**Liquid-cooled eight-GPU server for the open rack**

**Who needs it, and why**
- Operators of AI halls, who want eight GPUs and their host in one unit.
- Downtime costs them most, so parts that fail must be quick to swap.

**What it holds**
- Eight GPUs (1,100 W each), two switch chips (250 W), two CPUs (350 W), 24 DIMMs (10 W).
- At the front: eight OSFP ports, eight 2.5-inch drives, eight card slots, LAN, USB and VGA.

**What it must fit**
- 21-inch open rack, 4 OU: in the rack at most 537 mm wide and 189 mm high, with 787.5 mm from latch to rear stop.
- Body at most 950 mm deep. Behind the stop, 150 mm is free beside the busbar.
- 54 V busbar on the centre line, up to 2.5 mm off sideways and 1.5 mm in height.
- Rack hoses with UQD06 sockets, pushed on by hand.

**Targets**
- Power: 13.5 kW at most.
- At least three quarters of the heat goes into the coolant.
- Coolant: 25% propylene glycol, 40 °C in, 3.5 bar, at most 15 l/min and 1.5 bar lost.
- GPUs under 90 °C and pressed with 200 to 350 N; port modules under 70 °C.
- Room air at 35 °C, front to rear. It keeps running with one fan failed.
- A coolant leak cuts the power.
- 80 kg at most; four people can carry it.
- Drives, fans and the CPU section come out by hand, without tools and without disturbing the GPUs.
- Rack latches release under 30 N each. Seating the CPU section takes under 30 N a hand.

**Business**
- 1,000 a year.
- Premium product: uptime counts for more than the price of the enclosure.

**Design reasoning**

## What 12 kW asks for

The chips on cold plates make 8 × 1,100 + 2 × 250 + 2 × 350 = 10,000 W. Memory, drives, ports, fans and conversion losses bring the total to about 12 kW, or 12,000 / 54 = 222 A.

I plan 12.5 l/min for the GPU circuit and 1 l/min for the CPUs. Module regulators also give heat to the GPU plates through soft pads, so the air should carry about 1,100 W. At a 15 K rise that is 1,100 / (1.15 × 1,005 × 15) = 63 l/s.

## Two computers in 189 mm

The bought GPU baseboard is 442 × 527 mm and the host's main board 430 × 540.

| Question | Option | At the limits | Result |
|---|---|---|---|
| Boards | Side by side | 872 wide against 537 | Out |
| | End to end | 1,067 deep against 950 | Out |
| | Stacked | 94 mm for each level | Chosen |
| GPU coolant | Eight plates in series, 6 mm bore | 7.4 m/s; one velocity head lost per plate is 2.2 bar | Out |
| | In parallel | 0.8 m/s a branch | Chosen |
| Plugs a side, GPU circuit | One | About 0.6 bar for the pair, at Cv 1.55 | Out |
| | Two | About 0.16 bar | Chosen |

The host becomes a tray on the chassis floor, under a shelf at 94 mm that carries the GPUs. It slides out while the GPU circuit stays closed.

The fans use the free room behind the rear wall, so the 846 mm body is left to boards and hoses. Two 92 mm fans in 94 mm bays stack to 188.2 mm. Four fans share 63 l/s, about 16 l/s each; their free flow is 90.

## The coolant's way

Two plugs feed one block and a 16 mm bore hose, where the coolant runs at 1.04 m/s. A manifold splits it into nine branches: eight GPU plates, and one that serves the switch plate and port coolers. A second manifold collects it. The host tray has its own pair of plugs and two CPU plates in series.

Each GPU plate has 54 skived copper fins, 0.3 thick and 4 high at 0.8 pitch. At 1.39 l/min the coolant warms by 12 K. The 0.2 mm thermal pad (8 W/mK, 44 × 54) costs 1,100 × 0.0002 / (8 × 0.00238) = 12 K. That leaves 26 K of the allowed 50 for fins and copper.

The switch plate has two bases, each 5 mm thick over a span of 48 mm. As a clamped strip, a base sees 0.35 × 48² / (2 × 5²) = 16 MPa; at 3 mm it would be 45, close to the yield of brazed copper. Each base is let 2 mm into the cover, so the springs and hose ends sit no higher, and its fins are 3 high. The GPU and CPU plates keep 3 mm over a span of 43.7, which gives 0.35 × 43.7² / (2 × 3²) = 37 MPa, so they are the first place to watch in the pressure test. The yield after brazing has to be measured first; if it isn't well above 37, these bases must be thicker too.

Shoulder screws set the spring length, so the load doesn't depend on torque. A spring of 1.3 wire, 7.5 outside, with three coils pressed from 11 to 9 mm, gives about 81 N. Four give 325 N, of which the regulators' pads take an estimated 70.

## Getting in without tools

**Host tray.** Two levers hook behind keepers in the side walls. The hand works 155 mm from the pivot. When the claw first bites, with the lever about 30° open, the tray moves (7.4 + 12.4 × sin 30°) / cos² 30° = 18 mm per radian, so the ratio is about 8.5. At home it is 155 / 7.4, or about 21. Thirty newtons a hand give about 510 N at the start of the pull.

**Rack latch.** A stainless leaf, 16 × 1.21, springs its barb into the rack post. Moving the barb 4.3 mm from the thumb tab takes 6EI × 4.3 / (129.5² × (3 × 221 − 129.5)), about 1.3 N.

**Lid.** A flush lever latch draws it 14 mm rearward, and five pins enter slots in the deck and rear wall.

**Fans and drives.** Two spring leaves hold each fan. Each drive carrier has a lever and a button.

**Busbar.** The clip floats 2 mm in height and 3 mm to either side. Its washers sit off the middle, so their recess reaches 2 mm further to the left; an even one would stop them there after 1.5 mm. Four 16 mm² leads a pole carry 222 / 64 = 3.5 A/mm², bowed so that the clip can move.

## Materials and processes at 1,000 a year

| Pieces | Material | Process | What it asks of the shape |
|---|---|---|---|
| Chassis, walls, shelves, tray, lid | Galvanised steel, 1.21 and 0.91 | Turret punch, brake | Bend radius of one thickness; collars for threads |
| Fan bays and hoods | Galvanised steel, 0.76 | Laser, brake | One thickness |
| Bridges, slot blanks, fan leaves, cable hooks | Stainless, galvanised or spring steel | Progressive die; 6,000 to 8,000 of each | Rounded corners, sound webs |
| GPU and CPU plates | Copper | Skived base, forged and milled cover, brazed | Flat brazing lands, cutter radii |
| Manifolds, switch plate | Copper | Mill, braze; skive the switch plate's fins | Open galleries |
| Plugs, poppets; coupling blocks | Stainless 304 | Turn; saw and mill | Thread relief, stock drill sizes |
| Pull loops, keepers | Stainless 304 | Laser, tumble | Flat outlines |
| Ear cores, drive rails | Aluminium 6063 | Extrude, saw | One section |
| Tray levers | Aluminium A380 | Die-cast | 2° draft |
| Carriers, shutters, flaps | PC-ABS V0 | Injection mould | Draft, even walls |
| Air baffle | PC V0 film | Laser, hot fold | Wide bends |

The GPU baseboard, fans, busbar clip, lid latch, hoses, fittings and fasteners are bought.

## Order of assembly

1. Braze the plates and manifolds; press nuts and standoffs into the sheets.
2. Rivet the fan bays to the rear wall. Put shelf, rear wall, latches and deck into the chassis and rivet them.
3. On a bench, crimp plates, manifolds and hoses into one loop and test it for leaks. Screw down the baseboard, add the pads, lower the loop in and fit the springs.
4. Fasten the coupling blocks and port coolers; fit bridges and clamps.
5. Tilt each port board by 6° to put its cages through the deck's front, then lay it on its cooler.
6. Build the host tray aside and slide it in. Add the fans, test under pressure, and slide on the lid.

## Check against the brief

| Target | Verdict |
|---|---|
| What it holds | Met, except the card slots: they have brackets, but no risers or leads yet. Each cage needs a riser wired to the main board, and the host's converters, their feed and the air must carry the cards' load too |
| 537 × 189 in the rack; 787.5 to the stop | 787.5: met. Drawn 536 × 188.7 with handles off. The lid's earthing dimples can spring its skirts out by 0.2 a side, to 536.4; that leaves 537 − 536.4 = 0.6 for the bends' tolerance, where a body 1 wider would miss by 0.4. In height 189 − 188.7 = 0.3 is left. Both tolerances are to be worked out, then tested in the rack |
| Depth 950; 150 behind the stop | Met: 846, or 908 with the pull loops. Behind the stop, the fans' flaps reach 116.5 + 24.6 = 141 at most. Each fan has three, as two longer ones would reach 156; the air flow through them is to be tested |
| Busbar offset 2.5 and 1.5 | Met: 3 to either side and 2 in height |
| UQD06 sockets | Not shown yet: nose (14.3) and stroke (13.2) are to be compared with the UQD06 drawing, fit and push by hand to be tested |
| 13.5 kW | Open: the estimated 12 kW leaves 1.5 for the cards, whose load has yet to be added |
| Three quarters of heat to coolant | Met: 10 of 12 kW from the main chips alone |
| 15 l/min | Met: 13.5 |
| 1.5 bar lost; 3.5 bar borne | To be tested |
| GPU under 90 °C | To be tested |
| GPU load 200 to 350 N | About 255 N as drawn, but 0.1 mm of height changes it by 16 N; height tolerance and the pads' share are to be worked out |
| Port module under 70 °C | To be tested; estimate 68 |
| Air at 35 °C, front to rear; one fan failed | To be tested; DIMMs estimated at 83 °C, and 88 with a fan out; above 85 the host must double their refresh |
| Leak cuts power | Missed: no sensor at the supply manifold, the coupling blocks or the host tray's blocks, and no leak signal to the power board; the cut-off itself is to be tested. All these places need sensing film, wired into the present leak circuits, and these must switch off the 54 V at the power board |
| 80 kg, four carriers | Mass met: 69 kg without cards, so 170 N a handle on average, but 340 if two opposite ones bear it all; handles to be calculated for that and load-tested |
| Swaps by hand | Drives and fans: met. Host tray: its two hoses come off first; the pull that unplugs it is to be tested |
| Rack latch under 30 N | Met: about 1.3 N |
| Seating under 30 N a hand | To be tested with the connectors |
| Premium cost level | Not costed |

Other points that stay open:

- The levers draw the tray in but don't push it out. They only serve as grips, so unplugging has no leverage. If the pull is too hard, the claws need a second face that pushes the tray out.
- The plugs' valve springs close with about 16.5 N and push back with about 31 N when fully open. That is firm for hand mating, but it overcomes the seal's drag. The socket's springs and the coolant's pressure add to the push; if the sum is too much for a hand, softer springs are needed.
- Each switch chip sits under six springs, about 490 N. Its maker has yet to accept that; if not, the springs must be weaker.

Two misses hold up the release. The missing leak sensors, their leads and the cut-off for 222 A have to be worked out, and so do the card slots' risers, power and air. The model that follows has neither.

design.py (build123d, millimetres) builds the pieces and their assembly, and ends with product, the parts list, where each made piece names the folder of its shop programs. Its other words: bodies: what moves as one, the first standing still; joins: how the copies of a body hold; joints: a tree, each at 0 in the pose drawn; stops: copies that meet at the end of a range; loops: pins that close a linkage; springs: their two ends; cables: drawn only; order: each copy with the way it comes from, and how far; show: about six seconds of the product at work; along: threaded on before the wire is fixed; beside: lies by the product; part_of: the larger machine; limbs: a latch, tab or flap that bends as part of its piece; yearly: how many are made in a year; spec: the ratings, loads, sizes and flows of such a product. Part 1 of 4:

FILE: design.py
import math

from build123d import *


# ---- Stock and chassis
T, MEDIUM, THIN = 1.21, 0.91, 0.76  # sheet gauges
HW, D, TOP = 267, 846, 187.8  # half width, depth and height under the lid: 536 x 188.7 with it, open rack 4 OU
WALL_TOP = TOP - 0.8  # the side walls clear the inside of the lid's bends
XI, REAR = HW - T, D - T  # inner faces of the side and rear walls
SHELF_Z, DECK_Z, CROSS_Z = 94, 164, 160
RIB_H, RIB_Z = 3, 46  # tray guides
VENT, VENT_PITCH = 2.65, 3.9  # webs of one thickness
GRILLE, GRILLE_PITCH = 4.9, 6.15  # fan guards
SIDES = (-1, 1)
WALL_RIVETS = [(837, z) for z in (20, 60, 178)]
SHELF_RIVETS = [(y, 104) for y in (280, 450, 620, 790)]
DECK_RIVETS = [(y, 173) for y in (20, 130, 240)]
SILL, SILL_XS = 106, (-95, -30, 30, 95)  # the rear wall's foot takes the connectors' push
CABLE_WAY, CABLE_WAYS = (16, 70), [(s * 231, y) for s in SIDES for y in (320, 770)]  # windows in the shelf
CROSS_SCREWS, CROSS_X, BRACKET_X, BRACKET_SPAN = [(y, 149) for y in (289, 311)], 186, 174, (280, 320)
BRACKET_SCREWS, HOLDER_AT, GUIDE_AT = [(180, 286), (180, 304)], (156, 304), (213, 286)
HOOKS = [(-252.5, 79.7, 0), (252.5, 79.7, 0), (-34, 135.6, 0), (37.5, 135.6, 0), (-62, 96.5, 0), (70.5, 114, 90)]
HOOK_PITCH = 13
LID_PINS = [(-187.5, 6), (0, 6), (187.5, 6), (-167, 838), (167, 838)]
LID_AT, LID_SKIRT, LID_NECK, LID_SLOT, LID_SINK = 580, 14, 5, 5.8, 5.6
DIMPLE_YS, DIMPLE_Z, DIMPLE_H = range(23, D, 50), -8, 0.3  # they spring the lid's skirts 0.2 and earth its seams to the walls
LIP_W, LIP_PIN = 166, (0, 178)
CATCH_Y, CATCH_H = 161.5, 10
LID_HINGE, LID_CRANK, LID_OPEN, LID_PUSH = (-52, -2.1), 9.2, 100, 2.2  # inside the lid's latch
LID_TRAVEL = 2 * LID_CRANK * math.sin(math.radians(LID_OPEN / 2))
CRANK_PIN = (LID_HINGE[0] - LID_TRAVEL / 2, LID_HINGE[1] - LID_CRANK * math.cos(math.radians(LID_OPEN / 2)))
LANCE, LANCES = (11, 3, 2), [(x, 243) for x in (-165, 0, 165)]  # length, width, height
TONGUES = [(x, 6.6) for x in (-221, 226)]
CATCH_RIVETS = [(s * 14.5, y) for s in SIDES for y in (150, 173.5)]
CLAMP_X, CLAMP_Y, CLAMP_PITCH = 100.3, 226.4, 63

# ---- Rack latches and lifting handles
EAR_Z, EAR_L, EAR_IN, EAR_H, EAR_SLOT = 139.7, 23, 253.8, 22.9, 8.5  # the last two are half heights
LOOP_T, LOOP_W, LOOP_OUT = 3.04, 5.5, 62
EAR_SCREWS, CORE_SCREWS = [(16, EAR_Z + s * 15) for s in SIDES], [(7, s * 14) for s in SIDES]
BARB_Y, LATCH_ROOT = D - 787.5, 180  # open rack: 787.5 from latch to rear stop
BARB_Z, BARB_L, LATCH_SLOT = 12, 14, 9.3
LATCH_RIVETS = [(LATCH_ROOT + y, EAR_Z) for y in (8, 22)]
HANDLE_YS, HANDLE_Z, HANDLE_SCREW, STRAP_L = (215, 672), 152, -15, 78
BAIL_D, BAIL_L, BAIL_H, BAIL_R, BAIL_GAP = 7, 108, 44, 14, 8
HANDLE_X, STRAP_R, STRAP_HOOK = HW + BAIL_D / 2 + 0.2, BAIL_D / 2 + 0.2 + T / 2, XI - 0.35
ROD_D, ROD_R, PULL_OUT, PULL_PITCH = 5, 10, 26, 34

# ---- Fans
FAN, FAN_L, FAN_HOLES, FAN_BORE, FAN_Y = 92, 76, 82.5, 88.2, 24  # 92 mm fan standard
BAY_W, BAY_H, BAY_L = 48.06, 47, 114  # half width, half height, length
FANS = [(-138, 141.2), (138, 141.2), (-159.5, BAY_H), (159.5, BAY_H)]
BAY_RIVETS = [(s * 41, u * 35) for s in SIDES for u in SIDES]
FAN_SCREWS = [(s * FAN_HOLES / 2, u * FAN_HOLES / 2) for s in SIDES for u in SIDES]
FAN_PLUG = (-27, 38)
SHUTTER_Y, SHUTTER_L, SHUTTER_W, SHUTTER_FLANGE = FAN_Y + FAN_L, 20, 47, 2
LEAF_T, LEAF_Z, LEAF_RIVETS = 0.61, 21, (8, 18)
FLAP_Y, FLAP_ZS, FLAP_H, FLAP_BORE = 116.5, (41.5, 11.2, -19.1), 24.6, 2.8  # short enough to stay within 150 of the rear wall

# ---- Cold plates
BASEBOARD_Z, PLATE_Z = 102, 111
GPU_PITCH, GPU_ROWS = 101.4, ((720, 0), (462.5, 180))
PLATE_W, PLATE_L, BASE_T, COVER_T, BOSS_H, PORT_H = 97, 156, 3, 8, 2, 4
FIN, FIN_PITCH, FIN_H = 0.3, 0.8, 4
GPU_FINS, FIN_SPAN, CHANNEL_R, CUTTER_R = 54, (-33, 21), 3.3, 2.8
PLATE_PORTS = [(0, -41.5), (-14, -65)]
PLATE_SCREWS = [(s * 30.5, y) for s in SIDES for y in (40, -55)]
PLATE_NOTCHES = [(s * 45.5, y) for s in SIDES for y in (27, -42)]
BRIDGE_Y, BRIDGE_H, BRIDGE_SCREWS = -7.5, 28, [(s * 36, y) for s in SIDES for y in (16, -29)]
PLATE_TOP = BASE_T + COVER_T
SHOULDER, POST_GAP, SPRING_L = 16, 1, 9
SPRING_SEAT = SHOULDER - POST_GAP - SPRING_L
GAP_PAD_SIZE, GAP_PAD_X, GAP_PAD_T = (8, 60), 32, 2.5  # squeezed to 2
SWITCH_Y, SWITCH_W, SWITCH_L, SWITCH_X, SWITCH_FINS, SWITCH_FIN_L, SWITCH_BOSS, SLOT_H = 591, 354, 86, 96.5, 102, 34, 5, 2
SWITCH_BASE_T, SWITCH_FIN_H = 5, 3  # the base spans 48 under pressure
SWITCH_PORTS = [(x, 0) for x in (-161, -125, -89, 63, 129, 161)]
SWITCH_CHIP_X = 82  # in the middle of its six springs
SWITCH_SCREWS = [(s * x, u * 34) for s in SIDES for x in (15, SWITCH_CHIP_X, 140) for u in SIDES]
SWITCH_STRAP_X, SWITCH_STRAP_PITCH = 36, 73
SCALLOPS = [(x, s * (SWITCH_L / 2 + 1)) for x in (-161, 0, 161) for s in SIDES]
BASEBOARD_SCREWS = [(s * 215, y) for s in SIDES for y in (476, 582, 688)]
M3, R18, R38 = (3, 0.5), (9.728, 0.907), (16.662, 1.337)  # threads; R1/8 and R3/8 are taper pipe threads, made up with sealant

# ---- Manifolds
MANIFOLD_Z, MANIFOLD_TOP, FLOOR_T, GALLERY_H = 106, 124, 2.28, 9
SUPPLY_Y, SUPPLY_SIZE, SUPPLY_MAIN = 812, (342, 22), -147
SUPPLY_PORTS = (-117, -74, -45, -14.5, 17, 49, 82, 121, 150)
SUPPLY_SCREWS = [(-164, -4), (-95, 5), (101, 5), (164, 0)]
RETURN_Y, RETURN_SIZE, RETURN_MAIN, RETURN_ROW = 350, (372, 64), 174, -13
RETURN_PORTS = (-162, -134, -104, -70, -41, 40.5, 73.5, 106.5, 139.5)
RETURN_SCREWS = [(s * x, 6) for s in SIDES for x in (56, 150)]
OUTLET, OUTLET_BORE, OUTLET_Z = (24, 32, 28), 14, 15  # the raised block at the return manifold's corner
BAR_SIZE, BAR_PITCH, BAR_Z, BAR_AT = (162, 16, 6), 30, 174, [(0, 373, 0), (255, 539, 90)]
POST_PITCH, BAR_BOSS = 13, 5
SHORT_POST, LONG_POST = BAR_Z - BAR_BOSS - MANIFOLD_TOP, BAR_Z - BAR_BOSS - SHELF_Z

# ---- Couplings
NOSE_D, STROKE, PLUG_HEX = 14.3, 13.2, 24  # UQD06 plug
PLUG_L, PLUG_THREAD, SEAT_D, SEAT_L, PLUG_BORE, POPPET_L, PORT_DEPTH, PASSAGE = 41.5, 10, 9, 10.5, 12, 17.5, 15, 8.5
BLOCK_X, BLOCK_Z, BLOCK_FACE, BLOCK_SIZE, PLUG_PITCH, BLOCK_BARB = XI - T - 16, 133.5, 843.5, (32, 33, 72), 40, 17
BLOCK_SCREWS, CROSS_Y = [(-19, s * 8) for s in SIDES], -20
HOST_X, HOST_Z, HOST_SIZE = 243.5, 18, (28, 30, 31)
HOST_SCREWS = [(s * 9, -23) for s in SIDES]

# ---- Front deck
PORT_XS, PORT_Y, PORT_SIZE, PORT_Z, CAGE_X = (-135.8, -59.8, 59.8, 135.8), 4.4, (67, 147), DECK_Z - T + 20, 14.4
PORT_END, LANE_X = PORT_Y + PORT_SIZE[1], 16
PORT_SCREWS = [(-28.8, 145.4), (28.8, 145.4), (-32.3, 55.3), (32.3, 24)]
COOLER_T, COOLER_SCREWS, TUBE_D, TUBE_WALL, TUBE_R, TUBE_Y, TUBE_END = 4.76, [(-23, 90), (23, 90)], 6, 0.6, 15, 74, 128
TUBE_Z = DECK_Z + COOLER_T + TUBE_D / 2
PCB = 1.6
TAPE_ENDS = [(s * 174, 105.5) for s in SIDES]
LEAK_Y, LEAK_SCREWS, LEAK_HEADERS = 223, [(-24, 11), (24, 11)], [(x, -9) for x in (-18, -6, 18, 6)]
FAN_BOARD_AT, FAN_BOARD_SCREWS = (490, 154), [(s * x, u * 19) for s in SIDES for x in (35, 106) for u in SIDES]
FAN_HEADERS, FAN_WATTS = [(x, 0) for x in (85, 47, 9, -29, -50)], 90

# ---- Power
CLIP_Z, CLIP_TIP, CLIP_FLOAT, CLIP_SCREWS = 62.5, D + 22, 3, [(25.4, 0), (-29.6, 10.5), (-29.6, -10.5)]  # 48 V open-rack busbar clip
JAW_X, EARTH_T = 10.3, 0.4
EARTH_SEAT = REAR - T - 1.5  # the floor of the recess in the clip's flange
SOCKET_SCREWS = [(s * 25, 29.5) for s in SIDES]
SHELF_SCREWS = [(s * 35, 101) for s in SIDES]
POWER_Y, POWER_SIZE, POWER_T, POWER_SCREWS = 730, (240, 110), 2.4, [(s * 112, u * 47) for s in SIDES for u in SIDES]
FEED_X, HOST_FEED_X, GPU_FEED_Y, FAN_FEED_Y, AUX_YS = 26, 72, 11, -30, (-18, -34)  # the power board's connectors

# ---- Host tray
TRAY_X, TRAY_Z, TRAY_TOP, TRAY_LIP = XI - RIB_H - 0.3, T + 0.2, SHELF_Z - T - 0.4, 241
TRAY_FLOOR = TRAY_Z + T
PANEL_X, PANEL_TOP, GRILLE_X = 253, 162, 88.5
DRIVE_Z, DRIVE_PITCH, BAY_PITCH, RAIL_X0, RAIL_W, RAIL_SPAN, RAIL_SCREWS = 114, 85, 19.4, -220, 6, (10, 127), (26, 104)
RAILS = [(RAIL_X0 + k * DRIVE_PITCH, level) for level, count in ((0, 6), (1, 4)) for k in range(count)]
DRIVES = [(RAIL_X0 + (k + 0.5) * DRIVE_PITCH, DRIVE_Z + level * BAY_PITCH + 0.2) for level, count in ((0, 5), (1, 3)) for k in range(count)]
DRIVE, DRIVE_Y = (69.85, 100.45, 15), 18  # 2.5 inch drive
DRIVE_HOLES = [(s * 61.72 / 2, DRIVE_Y + DRIVE[1] - y) for s in SIDES for y in (14, 90.6)]
CARRIER_W, CARRIER_H, CARRIER_FLOOR, CARRIER_PIVOT, BUTTON_POST, FRONT_H = 39.2, 18, 1.5, (-33.5, -2), (28, 13), 14.6
WAIST, LIGHT_HOLES = 5.2, [(37.75, z) for z in (6, 12)]  # half height of the lever's middle; the drive's lamps show here
TAG_X, TAG_W, TAG_T, TAG_OUT, TAG_Z = -187.5, 35, 1.2, 10, DRIVE_Z + 2 * BAY_PITCH
TAG_PINS, TAG_TRAVEL = [(TAG_X, y) for y in (16, 36)], 55
HANDLE_OPEN, HANDLE_STOP = 45, (-33.15, 8.2)  # the lever's tail meets the end of a rib
BACKPLANE_SCREWS = [(x, DRIVE_Z + BAY_PITCH / 2) for x, level in RAILS if level == 0]
IO_Z, IO_SCREWS = DRIVE_Z + BAY_PITCH + 3, [(x, y) for x, level in RAILS[4:6] for y in RAIL_SCREWS]
IO_PORTS = {"usb": (47.7, 14, 15), "lan": (66.7, 16, 13.4), "vga": (93.4, 31, 12.6), "twin": (200.3, 31.4, 13.4)}  # x, width, height
BUTTON_XS, LAMPS, IO_AXIS = (165.8, 177.5), [(x, z) for x in (148.5, 157.7) for z in (144.5, 149.3)], 145.5
LEVER_AT, LEVER_Z, LEVER_H, LEVER_BOW, LEVER_SCREW, LEVER_OPEN = (252, -7), (TRAY_TOP + DRIVE_Z - T) / 2, 12, 33, 97, 53
KEEPER_YS, KEEPER_ZS = (5, 16), [LEVER_Z + s * (LEVER_H / 2 + 0.7) for s in SIDES]  # the window in the side wall that takes the tip of the lever's claw
KEEPER_T, KEEPER_L, KEEPER_ARM = 6.35, 41, 7
KEEPER_SCREWS = [(y, KEEPER_ZS[1] + KEEPER_ARM / 2) for y in (22, 36)]
STUD_SLOT = (7.4, 4)  # passes the pin of a quarter-turn stud
PARTITION_X, PARTITION_Z = 124, (TRAY_FLOOR + DRIVE_Z - T) / 2
PARTITION_RIVETS = [(PARTITION_X - 10, y) for y in (44, 86)]
PANEL_RIVETS = (111, 229)
CAGE_FACE, CAGE_STEP, CAGE_SPAN, CAGE_SCREW, PULL_Z, SLOT_PITCH = 12, 243.5, (TRAY_FLOOR + 0.2, TRAY_TOP - T - 1.2), (252.5, 84), 57, 20.32
SLOT_Z0 = {-1: 19, 1: 13.5}
MAIN_Y, MAIN_SIZE, MAIN_Z, MAIN_T = 545, (430, 540), TRAY_Z + 8, 2.4
MAIN_SCREWS = [(x, y) for x in (-208, 0, 208) for y in (-260, -90, 110, 225)]
MAIN_TOP = MAIN_Z + MAIN_T
IO_HEADER, BACKPLANE_POWER, BACKPLANE_LANES = (160, 92), (70, 144), [(x, z + 14) for x, z in DRIVES]
DRIVE_PAIRS = [(1, 6), (2, 7), (3, 8), (4, 5)]  # the two drives that each lane cable serves
CONVERTER, AUX_CONVERTER, HOST_CONVERTERS = (23, 7.4), (-80, -27), [(x, 185) for x in (-90, -30, 30, 90)]
MAIN_IO, MAIN_POWER, MAIN_LANES = (160, -250), (70, -250), [(x, -250) for x in (-177, -120, -60, 30)]
MAIN_LEAK, GPU_LANE_X = (110, -198), 60
CPU_X, CPU_Y, CPU_H, DIMM_PITCH, BANK_X = 107, 560, 9, 8, 75
BAFFLE_YS, BAFFLE_ZS = (487, 588), (46, 89)  # skirt and riser; roof and top
BAFFLE_SCREWS = [(x, MAIN_Y + y) for x, y in MAIN_SCREWS[1::4]]  # it shares the main board's second row

DOWN, UP = (Align.CENTER, Align.CENTER, Align.MAX), (Align.CENTER, Align.CENTER, Align.MIN)
CUT = Mode.SUBTRACT


# ---- Features that many pieces share
def plane(axis, level=0):
    """A sketch plane square to an axis; its two coordinates are the other axes."""
    return {"x": Plane.YZ.offset(level), "y": Plane.XZ.offset(-level), "z": Plane.XY.offset(level)}[axis]


def on(side, level, points):
    """Places on the face that looks toward side, such as "+z"."""
    normal = getattr(Axis, side[1].upper()).direction * int(side[0] + "1")
    return [Plane(plane(side[1], level).from_local_coords(p), z_dir=normal).location for p in points]


def both(level, points):
    """Places on the left and the right outer face."""
    return on("-x", -level, points) + on("+x", level, points)


def about(centre, points):
    return [(centre[0] + u, centre[1] + v) for u, v in points]


def pm(half, centre=0):
    return centre - half, centre + half


def block(x, y, z, mode=Mode.ADD):
    with Locations((sum(x) / 2, sum(y) / 2, sum(z) / 2)):
        Box(abs(x[1] - x[0]), abs(y[1] - y[0]), abs(z[1] - z[0]), mode=mode)


def prism(axis, points, span, mode=Mode.ADD):
    with BuildSketch(plane(axis, span[0])) as section:
        Polygon(*points, align=None)
    extrude(section.sketch, span[1] - span[0], dir=getattr(Axis, axis.upper()).direction, mode=mode)


def fold(axis, points, span, t=T, r=None):
    """Sheet along a centre line, bent to an inside radius r, one thickness as a rule."""
    with BuildSketch(plane(axis, span[0])) as section:
        with BuildLine():
            FilletPolyline(*points, radius=(r or t) + t / 2)
        trace(line_width=t)
    extrude(section.sketch, span[1] - span[0], dir=getattr(Axis, axis.upper()).direction)


def hat(foot, wall, height, t=T):
    return [(-foot, t / 2), (t / 2 - wall, t / 2), (t / 2 - wall, height - t / 2), (wall - t / 2, height - t / 2), (wall - t / 2, t / 2), (foot, t / 2)]


def drill(places, d, depth=T):
    with Locations(*places):
        Cylinder(d / 2, depth, align=DOWN, mode=CUT)


def stud(places, d, height):
    with Locations(*places):
        Cylinder(d / 2, height, align=UP)


def tap_drill(d, pitch):
    return round(d - pitch, 1) if d < 13 else round(2 * (d - pitch)) / 2


def tap(places, d, pitch, depth, drilled):
    drill(places, d, depth)
    drill(places, tap_drill(d, pitch), drilled)


def sink_depth(d):
    return (d - 3.3) / 2 * math.tan(math.radians(30))


def sink(places, d=6):
    """Holes for flush rivets and screws, countersunk 120 degrees where they start in this piece."""
    with Locations(*places):
        Cone(1.65, d / 2, sink_depth(d), align=DOWN, mode=CUT)
    drill(places, 3.3, 2 * T + 0.1)


def collar(places):
    """M3 threads in collars that are drawn away from the screw."""
    with Locations(*places):
        Cylinder((3 + T) / 2, T + 1, align=DOWN)
    drill(places, 3, T + 1)


def emboss(place, length, width, radius, height, t=T):
    """A rib that rises from the face at place."""
    for level, mode in ((0, Mode.ADD), (-t, CUT)):
        with BuildSketch(Plane(place).offset(level)) as root:
            RectangleRounded(length + 2 * height, width + 2 * height, radius + height)
        extrude(root.sketch, height, taper=45, mode=mode)


def honeycomb(u, v, pitch=VENT_PITCH):
    """Centres of staggered columns of holes, in the middle of a field."""
    step = pitch * math.sqrt(3) / 2
    columns, rows = int((u[1] - u[0]) / step), int((v[1] - v[0]) / pitch - 0.2)
    return [(sum(u) / 2 + (i - (columns - 1) / 2) * step, sum(v) / 2 + (j - (rows - 1) / 2 + i % 2 / 2 - 0.25) * pitch) for i in range(columns) for j in range(rows)]


def hexagon(y, size):
    return plane("y", y) * Wire.make_polygon([p.position for p in PolarLocations(size / math.sqrt(3), 6).local_locations])


def perforated(part, y, centres, size=VENT):
    """The part with hexagonal vents in its upright wall that begins at y."""
    rim = hexagon(y, size)
    skins = [max((f for f in part.faces().filter_by(Axis.Y) if abs(f.center().Y - level) < 0.01), key=lambda f: f.area) for level in (y, y + T)]
    bores = [wall.moved(Pos(x, 0, z)) for wall in Shell.extrude(rim, (0, T, 0)).faces() for x, z in centres]
    pierced = [Face(skin.outer_wire(), skin.inner_wires() + [rim.moved(Pos(x, k * T, z)) for x, z in centres]) for k, skin in enumerate(skins)]
    return Solid(Shell([f for f in part.faces() if f not in skins] + pierced + bores))


def drafted(outline, half, angle):
    """An outline drawn to both sides of the mould's parting."""
    with BuildPart() as part:
        extrude(outline, half, dir=(0, 0, 1))
        draft(part.faces().filter_by(Plane.XY, reverse=True), Plane.XY, angle)
        mirror(about=Plane.XY)
    return part.part


def turned(*profile, mode=Mode.ADD):
    with BuildSketch(Plane.XZ) as section:
        Polygon(*profile, align=None)
    revolve(section.sketch, Axis.Z, mode=mode)


def rounded(points, radius):
    with BuildSketch() as outline:
        Polygon(*points, align=None)
        fillet(outline.vertices(), radius)
    return outline.sketch


# ---- Where the chassis fasteners sit
SIDE_RIVETS = both(HW, WALL_RIVETS + SHELF_RIVETS + DECK_RIVETS)
BLOCK_FASTENERS = both(HW, about((BLOCK_FACE, BLOCK_Z), BLOCK_SCREWS))
HOOK_AT = [Pos(x, REAR, z) * Rot(Y=turn) for x, z, turn in HOOKS]
HOOK_RIVETS = [hook * p for hook in HOOK_AT for p in on("+y", T, [(s * HOOK_PITCH / 2, 0) for s in SIDES])]
FAN_RIVETS = on("-y", REAR, [p for fan in FANS for p in about(fan, BAY_RIVETS)])
HANDLE_NUTS = [(y, HANDLE_Z + HANDLE_SCREW) for y in HANDLE_YS]
SILL_RIVETS = on("-z", 0, [(x, D - 7.5) for x in SILL_XS])
PORT_POSTS = [p for x in PORT_XS for p in about((x, 0), PORT_SCREWS)]
COOLER_THREADS = [p for x in PORT_XS for p in about((x, 0), COOLER_SCREWS)]

CLAMP_THREADS = [(s * CLAMP_X + u * CLAMP_PITCH / 2, CLAMP_Y) for s in SIDES for u in SIDES]
BAR_POSTS = [tuple((Pos(x, y) * Rot(Z=turn) * Pos(s * POST_PITCH / 2, 0)).position)[:2] for x, y, turn in BAR_AT for s in SIDES]
POST_SCREWS = on("-z", SHELF_Z - T, BAR_POSTS[2:])
CROSS_FASTENERS = on("+z", CROSS_Z, [(s * x, y) for s in SIDES for x, y in BRACKET_SCREWS])
BOX_SCREWS = on("-x", EAR_IN, CORE_SCREWS)

# ---- Chassis
def make_chassis():
    with BuildPart() as part:
        fold("y", [(T / 2 - HW, WALL_TOP), (T / 2 - HW, T / 2), (HW - T / 2, T / 2), (HW - T / 2, WALL_TOP)], (0, D))
        for s in SIDES:
            emboss(Plane((s * XI, 410, RIB_Z), (0, 1, 0), (-s, 0, 0)).location, 760, 10, 4, RIB_H)
        block(pm(HW), (BARB_Y - 1, BARB_Y + BARB_L + 0.4), pm(2.5, EAR_Z + BARB_Z - 1), CUT)  # the rack latches' barbs pass here
        for y in HANDLE_YS:
            block(pm(HW), pm(STRAP_L / 2 + 0.3, y), pm(1, HANDLE_Z + STRAP_R), CUT)
        sink(SIDE_RIVETS + SILL_RIVETS + BLOCK_FASTENERS + both(HW, EAR_SCREWS + CROSS_SCREWS + LATCH_RIVETS + KEEPER_SCREWS))
        drill(both(HW, HANDLE_NUTS), 5.4)
        block(pm(HW), KEEPER_YS, KEEPER_ZS, CUT)
        drill(on("-x", -HW, about(FAN_BOARD_AT, FAN_BOARD_SCREWS)), 4.2)
    return part.part


def make_rear_wall():
    edge = XI - 2 * T
    with BuildPart() as part:
        fold("z", [(T / 2 - XI, D - 30), (T / 2 - XI, D - T / 2), (XI - T / 2, D - T / 2), (XI - T / 2, D - 30)], (4, TOP - 3))
        fold("x", [(D - T / 2, 10), (D - T / 2, 1.5 * T), (D - 13, 1.5 * T)], pm(SILL))
        for s in SIDES:
            block((s * (SILL + 3), s * (edge - 2)), (REAR, D), (T, 4))
            fold("x", [(D - T / 2, 180), (D - T / 2, TOP - T / 2), (D - 14, TOP - T / 2)], (s * 84, s * (edge - 2)))
            block((s * 230, s * XI), (D - 5, D), pm(36, BLOCK_Z), CUT)
        for x, y in LID_PINS[3:]:
            block(pm(LID_SLOT / 2, x), (D - 14, y + LID_SLOT / 2), (TOP - T, TOP), CUT)
        emboss(Plane((-1, REAR, CLIP_Z + 2.5), (1, 0, 0), (0, -1, 0)).location, 84, 54, 4, T)  # the clip's washers float in this recess
        block(pm(JAW_X + EARTH_T + CLIP_FLOAT), (REAR - T, D), pm(22.2, CLIP_Z), CUT)
        drill(on("+y", REAR, about((0, CLIP_Z), CLIP_SCREWS)), 6 + 2 * CLIP_FLOAT)
        drill(on("+y", D, [(s * HOST_X, HOST_Z) for s in SIDES]), 29)
        drill(on("+y", D, SOCKET_SCREWS), 4.2)
        drill(on("+y", D, [LIP_PIN]), 3)
        sink(both(HW, WALL_RIVETS) + SILL_RIVETS + BLOCK_FASTENERS + HOOK_RIVETS + FAN_RIVETS + on("+y", D, SHELF_SCREWS))
        for x, z in FANS:
            block(pm(7, x + FAN_PLUG[0]), (REAR, D), pm(3.5, z + FAN_PLUG[1]), CUT)
    guard = [p for p in honeycomb(pm(44), pm(44), GRILLE_PITCH) if math.hypot(*p) < 41.5 and math.dist(p, FAN_PLUG) > 12.5]
    return perforated(part.part, REAR, [p for fan in FANS for p in about(fan, guard)], GRILLE)


def make_gpu_shelf():
    z, front, back = SHELF_Z - T / 2, 262, 812
    with BuildPart() as part:
        fold("y", [(T / 2 - XI, 112), (T / 2 - XI, z), (XI - T / 2, z), (XI - T / 2, 112)], (front + 3, back))
        fold("x", [(front, 108), (front, z), (back + 14, z)], pm(226))
        fold("x", [(back, z), (REAR - T / 2, z), (REAR - T / 2, 108)], pm(46))
        for x, y in CABLE_WAYS:
            block(pm(CABLE_WAY[0] / 2, x), pm(CABLE_WAY[1] / 2, y), pm(T, z), CUT)
        sink(both(HW, SHELF_RIVETS))
        collar(on("+z", SHELF_Z, BASEBOARD_SCREWS) + on("+y", REAR, SHELF_SCREWS))
        drill(on("+z", SHELF_Z, about((0, POWER_Y), POWER_SCREWS)), 4.2)
        sink(POST_SCREWS)
    return part.part


def deck_sheet():
    z, back, edge = DECK_Z - T / 2, 252, XI - 2 * T - 2
    with BuildPart() as part:
        fold("y", [(T / 2 - XI, 182), (T / 2 - XI, z), (XI - T / 2, z), (XI - T / 2, 182)], (6, back - 4))
        fold("x", [(back - 10, z), (back - T / 2, z), (back - T / 2, z - 20)], pm(edge))  # stiffens the rear edge
        fold("x", [(20, z), (T / 2, z), (T / 2, TOP - T / 2), (11, TOP - T / 2)], pm(edge))
        for x, y in LID_PINS[:3]:
            block(pm(LID_SLOT / 2, x), (0, y + LID_SLOT / 2), (TOP - T, TOP), CUT)
            block(pm(4.3, x), (0, 3), (TOP - 3.5, TOP), CUT)  # the pin's head enters here
        for s in SIDES:
            block((s * 25, s * 171), (5.5, 11), (TOP - T, TOP), CUT)
            block(pm(4, s * 246), pm(2.5, 244), pm(T, z), CUT)
        block((253, 257), (162, 238), pm(T, z), CUT)
        with BuildSketch(plane("z", TOP)), Locations(*TONGUES):  # spring tabs that bear on the lid
            SlotOverall(15.7, 5.2)
            with Locations((1.4, 0)):
                SlotOverall(15.7, 2.4, mode=CUT)
            with Locations((7.65, 0)):
                Rectangle(10, 6, mode=CUT)
        extrude(amount=-T, mode=CUT)
        emboss(Pos(0, 190, DECK_Z), 378, 14, 6, 0.8)
        for x in PORT_XS:
            for s in SIDES:
                block(pm(11.9, x + s * CAGE_X), (0, T), (DECK_Z + COOLER_T - 0.2, PORT_Z + 0.2), CUT)
        drill(on("-y", 0, [(x + s * 30.3, z) for x in PORT_XS for s in SIDES for z in (175, 180)]), 2.6)  # link lamps
        sink(both(HW, DECK_RIVETS) + on("+z", DECK_Z + T, CATCH_RIVETS))
        drill(on("+z", DECK_Z, PORT_POSTS + about((0, LEAK_Y), LEAK_SCREWS)), 4.2)
        collar(on("+z", DECK_Z, COOLER_THREADS + CLAMP_THREADS))
    return part.part


def make_front_deck(lances=LANCES):
    (length, width, height), fields = LANCE, [(-260, -171), (-100, -96), pm(25), (96, 100), (171, 260)]
    arch = [(-length / 2, 0), (height - length / 2, height), (length / 2 - height, height), (length / 2, 0)]
    with BuildPart() as part:
        add(deck_sheet())
        for x, y in lances:  # bridges for cable ties
            block(pm(length / 2, x), pm(width / 2, y), (DECK_Z - T, DECK_Z), CUT)
            prism("y", about((x, DECK_Z), arch) + about((x, DECK_Z - T), arch[::-1]), pm(width / 2, y))
    return perforated(part.part, 0, [p for field in fields for p in honeycomb(field, (166.8, 183.8)) if all(math.dist(p, (x, TOP - 2)) > 8 for x, y in LID_PINS[:3])])


def make_cross_member():
    z = CROSS_Z - T / 2
    with BuildPart() as part:
        fold("x", [(263.5, 146), (263.5, z), (315, z)], pm(CROSS_X))
        for s in SIDES:
            block(pm(2, s * 176), (272, 280), pm(T, z), CUT)
        drill(on("+z", CROSS_Z, [(s * 67, y) for s in SIDES for y in (271.5, 304)]), 3)
        drill(on("+z", CROSS_Z, [(s * HOLDER_AT[0], HOLDER_AT[1]) for s in SIDES]), 4.8)
        drill(CROSS_FASTENERS, 3.4)
    return part.part


def make_cross_bracket(side=1):
    z, step = CROSS_Z - 1.5 * T, BRACKET_SPAN[0] - 2 * T
    with BuildPart() as part:
        fold("y", [(BRACKET_X, z), (XI - T / 2, z), (XI - T / 2, 141)], BRACKET_SPAN)
        fold("x", [(290, z), (step, z), (step, z - 14), (266, z - 14)], (231, 261))
        drill(on("+z", z - 14 + T / 2, [(236, 270.5)]), 2.5)
        drill(on("+z", CROSS_Z - T, [GUIDE_AT]), 3.4)
        collar(on("+x", XI, CROSS_SCREWS) + on("+z", CROSS_Z - T, BRACKET_SCREWS))
        if side < 0:
            mirror(about=Plane.YZ, mode=Mode.REPLACE)
    return part.part


def make_lid():
    x, lip = HW + 0.09 + MEDIUM / 2, REAR - 0.1 - MEDIUM / 2
    with BuildPart() as part:
        fold("y", [(-x, -LID_SKIRT), (-x, MEDIUM / 2), (x, MEDIUM / 2), (x, -LID_SKIRT)], (0, D), MEDIUM)
        block(pm(LIP_W / 2 + 2), (lip - 3, D), (0, MEDIUM), CUT)
        fold("x", [(lip - 5, MEDIUM / 2), (lip, MEDIUM / 2), (lip, -LID_SKIRT)], pm(LIP_W / 2), MEDIUM)  # closes the middle of the rear wall
        drill(on("+y", lip + MEDIUM, about((0, -TOP), [LIP_PIN])), 3.6, 2 * MEDIUM)
        block(pm(10), (CATCH_Y - 64, CATCH_Y + 11), (0, MEDIUM), CUT)
        sink(on("+z", MEDIUM, LID_PINS), LID_SINK)
        for s in SIDES:
            for y in DIMPLE_YS:
                emboss(Plane((s * (x - MEDIUM / 2), y, DIMPLE_Z), (0, 1, 0), (-s, 0, 0)).location, 5, 2.4, 1, DIMPLE_H, MEDIUM)
    return part.part


def make_cable_hook():
    with BuildPart() as part:
        fold("x", [(-T / 2, 5), (-T / 2, -8), (-10, -8)], pm(11))
        drill(on("+y", 0, [(s * HOOK_PITCH / 2, 0) for s in SIDES]), 3.3)
    return part.part


def make_catch_bracket():
    with BuildPart() as part:
        fold("y", hat(19.5, 9, CATCH_H), (139, 179))
        sink(on("+z", T, CATCH_RIVETS))
        drill(on("+z", CATCH_H, [(0, CATCH_Y)]), 4.2)
    return part.part


def make_cable_clamp():
    with BuildPart() as part:
        fold("y", hat(37, 26.5, 21), pm(11.5))
        for s in SIDES:
            block(pm(40), (s * 6, s * 12), (0, 4), CUT)
        drill(on("+z", T, [(s * CLAMP_PITCH / 2, 0) for s in SIDES]), 3.4)
    return part.part


def make_cable_bar():
    (length, width, height), wall = BAR_SIZE, 2
    with BuildPart() as part:
        with BuildSketch():
            RectangleRounded(length, width, 1.5)
        extrude(amount=height, taper=1)
        with BuildSketch():
            RectangleRounded(length - 2 * wall, width - 2 * wall, 0.8)
        extrude(amount=height - wall, taper=1, mode=CUT)
        with BuildSketch(Plane.XY.offset(height - wall)), GridLocations(POST_PITCH, 0, 2, 1):
            Circle(3.2)
        extrude(amount=height - wall + BAR_BOSS, dir=(0, 0, -1), taper=1)
        with Locations((0, 0, -BAR_BOSS)), GridLocations(POST_PITCH, 0, 2, 1):
            Cone(1.25, 1.15, BAR_BOSS + height - wall, align=UP, mode=CUT)
        with BuildSketch(Plane.XY.offset(height)):
            SlotCenterToCenter(BAR_PITCH, 8)
        extrude(amount=-0.8, mode=CUT)
        drill(on("+z", height, [(s * BAR_PITCH / 2, 0) for s in SIDES]), 5.5, height)
    return part.part


def make_ear():
    x, z = EAR_IN + T / 2, EAR_H - T / 2
    with BuildPart() as part:
        fold("y", [(XI, z), (x, z), (x, -z), (XI, -z)], (0, EAR_L))
        sink(BOX_SCREWS)
    return part.part


CORE_IN, CORE_OUT, CORE_H = EAR_IN + T, XI - LOOP_T, EAR_H - T - 0.1
CORE_SECTION = [(x, s * z) for s in SIDES for x, z in ((CORE_IN, CORE_H - 1), (CORE_IN + 1, CORE_H), (CORE_OUT, CORE_H), (CORE_OUT, EAR_SLOT), (XI - LATCH_SLOT, EAR_SLOT))[::-s]]  # the rack latch moves in its slot


def make_ear_core():
    with BuildPart() as part:
        prism("y", CORE_SECTION, (0, EAR_L))
        drill(on("+x", CORE_OUT, about((0, -EAR_Z), EAR_SCREWS) + CORE_SCREWS), 3, CORE_OUT - CORE_IN)
    return part.part


def make_pull_loop():  # flat; its two feet are clamped between the side wall and the ear's core
    z = CORE_H - 0.1
    with BuildPart() as part:
        with BuildSketch(plane("x", CORE_OUT)) as loop:
            with Locations(((EAR_L - LOOP_OUT) / 2, 0)):
                Rectangle(EAR_L + LOOP_OUT, 2 * z)
            fillet(loop.vertices().group_by(Axis.X)[0], 10)
            with Locations(((LOOP_W - LOOP_OUT) / 2, 0)):
                RectangleRounded(LOOP_OUT - LOOP_W, 2 * (z - LOOP_W), 10 - LOOP_W, mode=CUT)
            Rectangle(2 * EAR_L + 2, 2 * EAR_SLOT, mode=CUT)
        extrude(amount=LOOP_T)
        drill(on("+x", XI, about((0, -EAR_Z), EAR_SCREWS)), 3.4, LOOP_T)
    return part.part


def make_rack_latch(side=1):
    x, tip = XI - T / 2, HW + 4.3
    with BuildPart() as part:
        block(pm(T / 2, x), (-28, LATCH_ROOT + 29), pm(8))
        fold("z", [(x, -28), (x, -38), (x - 5, -44)], pm(14.5))  # thumb tab
        fold("y", [(x, 0), (x, BARB_Z), (tip, BARB_Z)], (BARB_Y, BARB_Y + BARB_L))
        prism("z", [(tip, BARB_Y + 8), (tip, BARB_Y + BARB_L), (HW + 0.3, BARB_Y + BARB_L)], pm(T, BARB_Z), CUT)  # lead-in
        drill(on("+x", XI, about((0, -EAR_Z), LATCH_RIVETS)), 3.3)
        if side < 0:
            mirror(about=Plane.YZ, mode=Mode.REPLACE)
    return part.part


def make_pull():
    out, pitch = PULL_OUT, PULL_PITCH
    with BuildPart() as part:
        with BuildLine(Plane.YZ):
            FilletPolyline((0, -pitch / 2), (-out, -pitch / 2), (-out, pitch / 2), (0, pitch / 2), radius=ROD_R)
        with BuildSketch(Plane.XZ), Locations((0, -pitch / 2)):
            Circle(ROD_D / 2)
        sweep()
        tap(on("+y", 0, [(0, s * pitch / 2) for s in SIDES]), *M3, 8, 9.5)
    return part.part


def make_bail():
    y = BAIL_L / 2
    with BuildPart() as part:
        with BuildLine(Plane.YZ):
            FilletPolyline((BAIL_GAP / 2, 0), (y, 0), (y, -BAIL_H), (-y, -BAIL_H), (-y, 0), (-BAIL_GAP / 2, 0), radius=BAIL_R)
        with BuildSketch(plane("y", BAIL_GAP / 2)):
            Circle(BAIL_D / 2)
        sweep()
    return part.part


def make_handle_strap():
    r, wall, hook = STRAP_R, HW - HANDLE_X, STRAP_HOOK - T / 2 - HANDLE_X
    with BuildPart() as part:
        fold("y", [(hook, r + 6), (hook, r), (r, r), (r, -r), (wall + T / 2, -r), (wall + T / 2, HANDLE_SCREW - 8)], pm(STRAP_L / 2))
        drill(on("+x", wall + T, [(0, HANDLE_SCREW)]), 4.5)
    return part.part


# ---- Fan bays, about the fan's axis on the rear wall
def make_fan_bay():
    x, z = BAY_W - THIN / 2, THIN / 2 - BAY_H
    with BuildPart() as part:
        fold("y", [(-x, 44), (-x, z), (x, z), (x, 44)], (3, BAY_L), THIN)
        for s in SIDES:
            fold("z", [(s * x, 10), (s * x, THIN / 2), (s * 36, THIN / 2)], pm(42), THIN)
            block((s * 45, s * 50), (SHUTTER_Y - 0.2, BAY_L), pm(4.3, -s * LEAF_Z), CUT)  # the shutter's lugs run in here
            drill(on("+x", s * x + THIN, [(y, -s * LEAF_Z) for y in LEAF_RIVETS]), 3.3, 2 * THIN)
        drill(on("-y", 0, BAY_RIVETS), 3.3, THIN)
    return part.part


def make_fan_hood():
    x, z = BAY_W + THIN / 2, BAY_H - THIN / 2
    with BuildPart() as part:
        fold("y", [(-x, 33), (-x, z), (x, z), (x, 33)], (0.5, BAY_L + 1), THIN)
        block(pm(44), (FAN_Y - 3, SHUTTER_Y + 2), (43, BAY_H), CUT)
        for s in SIDES:
            block(pm(3, s * 29), pm(2, 108), (43, BAY_H), CUT)
        drill(on("+z", BAY_H, [(s * 42, 12) for s in SIDES]), 2.4, THIN)
    return part.part


def make_fan_leaf():
    x = BAY_W + LEAF_T / 2
    with BuildPart() as part:
        fold("z", [(x, 3), (x, 118), (x + 6, 130)], pm(10), LEAF_T, 4 * LEAF_T)
        block(pm(1, x), (SHUTTER_Y - 1, SHUTTER_Y + 8.3), pm(4.5), CUT)
        drill(on("+x", x + LEAF_T, [(y, 0) for y in LEAF_RIVETS]), 3.3, 2 * LEAF_T)
    return part.part


def make_shutter():
    flange = Plane.XY.offset(SHUTTER_FLANGE)
    with BuildPart() as part:
        with BuildSketch():
            RectangleRounded(2 * SHUTTER_W, FAN, 1.5)
            with Locations(*[(s * SHUTTER_W, s * LEAF_Z) for s in SIDES]):
                Rectangle(7, 8)
        extrude(amount=SHUTTER_FLANGE)
        drill(on("-z", 0, [(0, 0)]), 87, SHUTTER_FLANGE)
        drill(on("-z", 0, FAN_SCREWS), 5, SHUTTER_FLANGE)
        with BuildSketch(flange):
            RectangleRounded(2 * SHUTTER_W, FAN, 1.5)
            with GridLocations(0, 30.3, 1, 3):
                RectangleRounded(2 * SHUTTER_W - 4, 28.3, 0.6, mode=CUT)
        extrude(amount=SHUTTER_L - SHUTTER_FLANGE, taper=0.5)
        with BuildSketch(flange) as guard, GridLocations(9, 0, 8, 1):
            Rectangle(1.4, FAN - 2)  # keeps fingers from the blades while the flaps stand open
        for height in (6, -SHUTTER_FLANGE):
            extrude(guard.sketch, height, taper=0.5)
        with BuildSketch(flange), Locations(*[(s * (SHUTTER_W + 1.25), s * LEAF_Z) for s in SIDES]):
            Rectangle(4.5, 8)  # lugs for the latch leaves
        extrude(amount=6, taper=0.5)
        with BuildSketch(flange), Locations(*[(s * (SHUTTER_W - 2.2), 16 - z) for s in SIDES for z in FLAP_ZS]):
            Rectangle(2.4, 2)  # the flaps fall against these ribs
        extrude(amount=FLAP_Y - SHUTTER_Y - 2.85, taper=0.5)
        drill(on("+x", SHUTTER_W, [(-z, FLAP_Y - SHUTTER_Y) for z in FLAP_ZS]), FLAP_BORE, 2 * SHUTTER_W)
    return part.part


def make_flap():
    with BuildPart() as part:
        with BuildSketch(plane("y", -0.8)), Locations((0, -FLAP_H / 2)):
            Rectangle(88.8, FLAP_H)
        extrude(amount=-1.6)
        fillet(part.edges().filter_by(Axis.Y).group_by(Axis.Z)[0], 3)
        stud(on("+x", -SHUTTER_W + 0.4, [(0, 0)]), FLAP_BORE - 0.4, 2 * SHUTTER_W - 0.8)
    return part.part


# ---- Cold plates, about the middle of the face that lies on the chip
def plate_outline():
    with BuildSketch() as outline:
        RectangleRounded(PLATE_W, PLATE_L, 2)
        for x, y in PLATE_NOTCHES:
            with Locations((math.copysign(PLATE_W / 2, x), y)):
                SlotOverall(14, 8, mode=CUT)
    return outline.sketch

def plate_channel():
    (near, far), x, side = FIN_SPAN, GPU_FINS * FIN_PITCH / 2 + 0.25, -28
    with BuildSketch() as channel:
        Polygon((x, far + 8), (side - CHANNEL_R, far + 8), (side - CHANNEL_R, -39), (-16.5, -67.5), (-11, -64), (side + CHANNEL_R, -37.5), (side + CHANNEL_R, far),
                (-x, far), (-x, near - 2), (-6, -47), (6, -47), (x, near - 2), align=None)
        with Locations(*PLATE_PORTS):
            Circle(5.6)
        offset(amount=-CUTTER_R)
        offset(amount=CUTTER_R)
    return channel.sketch

def plate_boss():
    return rounded([(-24, -73), (24, -73), (24, -21), (-24, -21)], 4)


def port_pads(ports=PLATE_PORTS):
    with BuildSketch() as pads, Locations(*ports):
        RectangleRounded(14, 14, 2)
    return pads.sketch


def make_plate_base():
    with BuildPart() as part:
        extrude(plate_outline(), BASE_T)
        drill(on("+z", BASE_T, PLATE_SCREWS), 4.3, BASE_T)
        with BuildSketch(Plane.XY.offset(BASE_T)), Locations((0, sum(FIN_SPAN) / 2)), GridLocations(FIN_PITCH, 0, GPU_FINS, 1):
            Rectangle(FIN, FIN_SPAN[1] - FIN_SPAN[0])
        extrude(amount=FIN_H)
    return part.part


def make_plate_cover():
    with BuildPart() as part:
        extrude(Pos(Z=BASE_T) * plate_outline(), COVER_T)
        extrude(Pos(Z=PLATE_TOP) * plate_boss(), BOSS_H, dir=(0, 0, 1))
        extrude(Pos(Z=PLATE_TOP) * port_pads(), PORT_H)
        extrude(Pos(Z=BASE_T) * plate_channel(), FIN_H, dir=(0, 0, 1), mode=CUT)
        drill(on("+z", PLATE_TOP + PORT_H, PLATE_PORTS), R18[0], COVER_T + PORT_H)
        drill(on("+z", PLATE_TOP, PLATE_SCREWS), 4.3, COVER_T)
        drill(on("+z", PLATE_TOP, PLATE_SCREWS), 8.4, PLATE_TOP - SPRING_SEAT)
        tap(on("+z", PLATE_TOP, BRIDGE_SCREWS), *M3, 4.7, 5.8)
    return part.part


def make_bridge():
    with BuildPart() as part:
        fold("y", hat(42, 26, BRIDGE_H), pm(8, BRIDGE_Y))
        with BuildSketch(), Locations(*[(s * 36, -6.5) for s in SIDES]):
            RectangleRounded(12, 55, 1.5)
        extrude(amount=T)
        sink(on("+z", T, BRIDGE_SCREWS))
    return part.part


def make_label():
    with BuildPart() as part:
        with BuildSketch():
            RectangleRounded(49, 48, 1)
        extrude(amount=0.5)
    return part.part


def make_gap_pad():  # soft gap filler, Shore 00 30, on the row of regulators at each side of a GPU
    with BuildPart() as part:
        with BuildSketch():
            RectangleRounded(*GAP_PAD_SIZE, 2)
        extrude(amount=GAP_PAD_T)
    return part.part


def switch_outline():
    with BuildSketch() as outline:
        RectangleRounded(SWITCH_W, SWITCH_L, 2)
        with Locations(*SCALLOPS):
            Circle(8, mode=CUT)
    return outline.sketch


def switch_channel():
    half, end = SWITCH_FINS * FIN_PITCH / 2 + 0.25, SWITCH_PORTS[-1][0]
    with BuildSketch() as channel:
        for s in SIDES:
            add(rounded([(s * x, y) for x, y in ((SWITCH_X - half, -24), (end - 12, -24), (end + 7, -6), (end + 7, 6), (end - 12, 24), (SWITCH_X - half, 24))], CHANNEL_R))
    return channel.sketch


def switch_slots():  # the coolant meets the fins in their middle
    with BuildSketch() as slots, Locations(*[(s * SWITCH_X, 0) for s in SIDES]):
        SlotOverall(79, 11)
    return slots.sketch


def switch_bosses():
    with BuildSketch() as bosses, Locations(*[(s * 110, 0) for s in SIDES]):
        RectangleRounded(124, 48, 5)
    return bosses.sketch


def switch_base_outline(gap=0):
    with BuildSketch() as outline, Locations((110.5, 0)):
        RectangleRounded(123 + 2 * gap, 57 + 2 * gap, 3 + gap)
    return outline.sketch


def make_switch_base():
    with BuildPart() as part:
        extrude(switch_base_outline(), SWITCH_BASE_T)
        with BuildSketch(Plane.XY.offset(SWITCH_BASE_T)), Locations((SWITCH_X, 0)), GridLocations(FIN_PITCH, 0, SWITCH_FINS, 1):
            Rectangle(FIN, SWITCH_FIN_L)
        extrude(amount=SWITCH_FIN_H)
    return part.part


SWITCH_STRAP_SCREWS = [(s * SWITCH_STRAP_X, u * SWITCH_STRAP_PITCH / 2) for s in SIDES for u in SIDES]


def make_switch_cover():
    with BuildPart() as part:
        extrude(Pos(Z=BASE_T) * switch_outline(), COVER_T)
        extrude(Pos(Z=PLATE_TOP) * switch_bosses(), SWITCH_BOSS)
        for turn in (0, 180):  # the bases are let into the cover
            extrude(Pos(Z=BASE_T) * Rot(Z=turn) * switch_base_outline(0.1), SWITCH_BASE_T - BASE_T, dir=(0, 0, 1), mode=CUT)
        extrude(Pos(Z=SWITCH_BASE_T) * switch_channel(), SWITCH_FIN_H, dir=(0, 0, 1), mode=CUT)
        extrude(Pos(Z=SWITCH_BASE_T) * switch_slots(), SWITCH_FIN_H + SLOT_H, mode=CUT)
        drill(on("+z", PLATE_TOP + SWITCH_BOSS, SWITCH_PORTS), R18[0], COVER_T + SWITCH_BOSS)
        drill(on("+z", PLATE_TOP, SWITCH_SCREWS), 4.3, COVER_T)
        drill(on("+z", PLATE_TOP, SWITCH_SCREWS), 8.4, PLATE_TOP - SPRING_SEAT)
        drill(on("+z", PLATE_TOP, SWITCH_STRAP_SCREWS), 3, COVER_T)
    return part.part


def make_switch_strap():
    with BuildPart() as part:
        fold("x", hat(42, 31, BRIDGE_H), pm(7))
        sink(on("+z", T, [(0, s * SWITCH_STRAP_PITCH / 2) for s in SIDES]))
    return part.part


# ---- Manifolds, about the middle of the underside
MANIFOLD_H = MANIFOLD_TOP - MANIFOLD_Z


def manifold_outline(size):
    with BuildSketch() as outline:
        RectangleRounded(*size, 2.5)
    return outline.sketch


def supply_gallery():
    with BuildSketch() as gallery:
        RectangleRounded(314, 16, 7)
        with Locations((SUPPLY_MAIN, 0)):
            Circle(8.6)
        for x, y in SUPPLY_SCREWS[1:3]:
            Polygon((x - 14, 8), (x - 3, y - 4.7), (x + 3, y - 4.7), (x + 14, 8), align=None, mode=CUT)
        offset(amount=-3.5)
        offset(amount=3.5)
    return gallery.sketch


def return_gallery():
    with BuildSketch() as gallery, Locations((6, RETURN_ROW)):
        SlotOverall(352, 20)
    return gallery.sketch


def manifold_floor(size, screws):
    with BuildPart() as part:
        extrude(manifold_outline(size), FLOOR_T)
        drill(on("+z", FLOOR_T, screws), 3.4, FLOOR_T)
    return part.part


def manifold(size, screws, gallery, ports, main, bore=R38[0], row=0, posts=()):
    with BuildPart() as part:
        extrude(Pos(Z=FLOOR_T) * manifold_outline(size), MANIFOLD_H - FLOOR_T)
        extrude(Pos(Z=FLOOR_T) * gallery, GALLERY_H, mode=CUT)
        drill(on("+z", MANIFOLD_H, [(x, row) for x in ports]), R18[0], 10)
        drill(on("+z", MANIFOLD_H, [(main, row)]), bore, 10)
        drill(on("+z", MANIFOLD_H, [*screws, *posts]), 3.4, MANIFOLD_H)
        drill(on("+z", MANIFOLD_H, screws), 6.4, 3)
    return part.part


RETURN_POSTS = about((0, -RETURN_Y), BAR_POSTS[:2])


def make_supply_manifold():
    return manifold(SUPPLY_SIZE, SUPPLY_SCREWS, supply_gallery(), SUPPLY_PORTS, SUPPLY_MAIN)


def make_supply_floor():
    return manifold_floor(SUPPLY_SIZE, SUPPLY_SCREWS)


def make_return_manifold():
    return manifold(RETURN_SIZE, RETURN_SCREWS, return_gallery(), RETURN_PORTS, RETURN_MAIN, OUTLET_BORE, RETURN_ROW, RETURN_POSTS)


def make_return_floor():
    return manifold_floor(RETURN_SIZE, RETURN_SCREWS + RETURN_POSTS)


OUTLET_WAYS = [(*on("-z", 0, [(0, RETURN_ROW)]), OUTLET_BORE, OUTLET_Z + 4), (*on("+y", 0, [(0, OUTLET_Z)]), tap_drill(*R38), 12)]


def make_outlet_block():  # about the foot of the face that takes the hose
    width, depth, height = OUTLET
    with BuildPart() as part:
        with BuildSketch(), Locations((0, -depth / 2)):
            RectangleRounded(width, depth, 2.5)
        extrude(amount=height)
        drill(on("+y", 0, [(0, OUTLET_Z)]), R38[0], 7.5)
        for place, d, deep in OUTLET_WAYS:
            with Locations(place):
                add(solid_of((0, 0), (d / 2, 0), (d / 2, -deep), (0, -deep - 0.3 * d)), mode=CUT)
    return part.part


def make_cooler_plate():
    with BuildPart() as part:
        with BuildSketch(), Locations((0, 52)):
            RectangleRounded(56, 88, 2)
        extrude(amount=COOLER_T)
        drill(on("+z", COOLER_T, COOLER_SCREWS), 3.4, COOLER_T)
    return part.part


def make_cooler_tube():
    with BuildPart() as part:
        with BuildLine():
            Line((-TUBE_R, TUBE_END), (-TUBE_R, TUBE_Y + TUBE_R))
            CenterArc((0, TUBE_Y + TUBE_R), TUBE_R, 180, 180)
            Line((TUBE_R, TUBE_Y + TUBE_R), (TUBE_R, TUBE_END))
        with BuildSketch(plane("y", TUBE_END)), Locations((-TUBE_R, 0)):
            Circle(TUBE_D / 2)
            Circle(TUBE_D / 2 - TUBE_WALL, mode=CUT)
        sweep()
    return part.part


# ---- Couplings: plugs along z from the face of their block, blocks about that face
M18, SEAL_SEAT, THREAD_RELIEF = (18, 1.5), (22, 1.15), (18.5, 3.8)  # the plugs' thread, and the O-ring's seat and the relief at its mouth


def plug_port(places):
    drill(places, *SEAL_SEAT)
    drill(places, *THREAD_RELIEF)
    tap(places, *M18, PLUG_THREAD + 2.5, PORT_DEPTH)


def make_coupling_block():
    width, depth, height = BLOCK_SIZE
    ports = on("+y", 0, [(0, s * PLUG_PITCH / 2) for s in SIDES])
    with BuildPart() as part:
        block(pm(width / 2), (-depth, 0), pm(height / 2))
        plug_port(ports)
        drill(ports[:1], PASSAGE, -CROSS_Y)
        drill(ports[1:], PASSAGE, depth)
        tap(on("-z", -height / 2, [(0, CROSS_Y)]), *R18, 8, height / 2 + PLUG_PITCH / 2)  # joins the two ports
        tap(on("-y", -depth, [(0, BLOCK_BARB)]), *R38, 7.5, 10)
        tap(both(width / 2, BLOCK_SCREWS), *M3, 7, 8.5)
    return part.part


def make_host_block():
    width, depth, height = HOST_SIZE
    low = TRAY_FLOOR - HOST_Z
    with BuildPart() as part:
        block(pm(width / 2), (-depth, 0), (low, low + height))
        plug_port(on("+y", 0, [(0, 0)]))
        tap(on("-y", -depth, [(0, 0)]), *R18, 8.5, depth)
        tap(on("-z", low, HOST_SCREWS), *M3, 8, 9.5)
    return part.part


PLUG_NOSE = [(NOSE_D / 2 - 0.8, PLUG_L), (NOSE_D / 2, PLUG_L - 1.4), (NOSE_D / 2, 22), (9, 19.5)]
BALL_GROOVE, PLUG_SHOULDER = [(9, 17.5), (7.3, 15.8), (7.3, 12.7), (9, 11)], [(9, 9.5), (12, 9.5)]  # the socket's balls lock in the groove
SEAL_LEAD = (10, 9.3)  # leads the poppet's O-ring into the nose: from this diameter to this depth


def seat(d):
    """How far the valve's seat, a cone of 118 degrees, lies under the plug's face."""
    return -SEAT_L - (d - SEAT_D) / 2 / math.tan(math.radians(59))
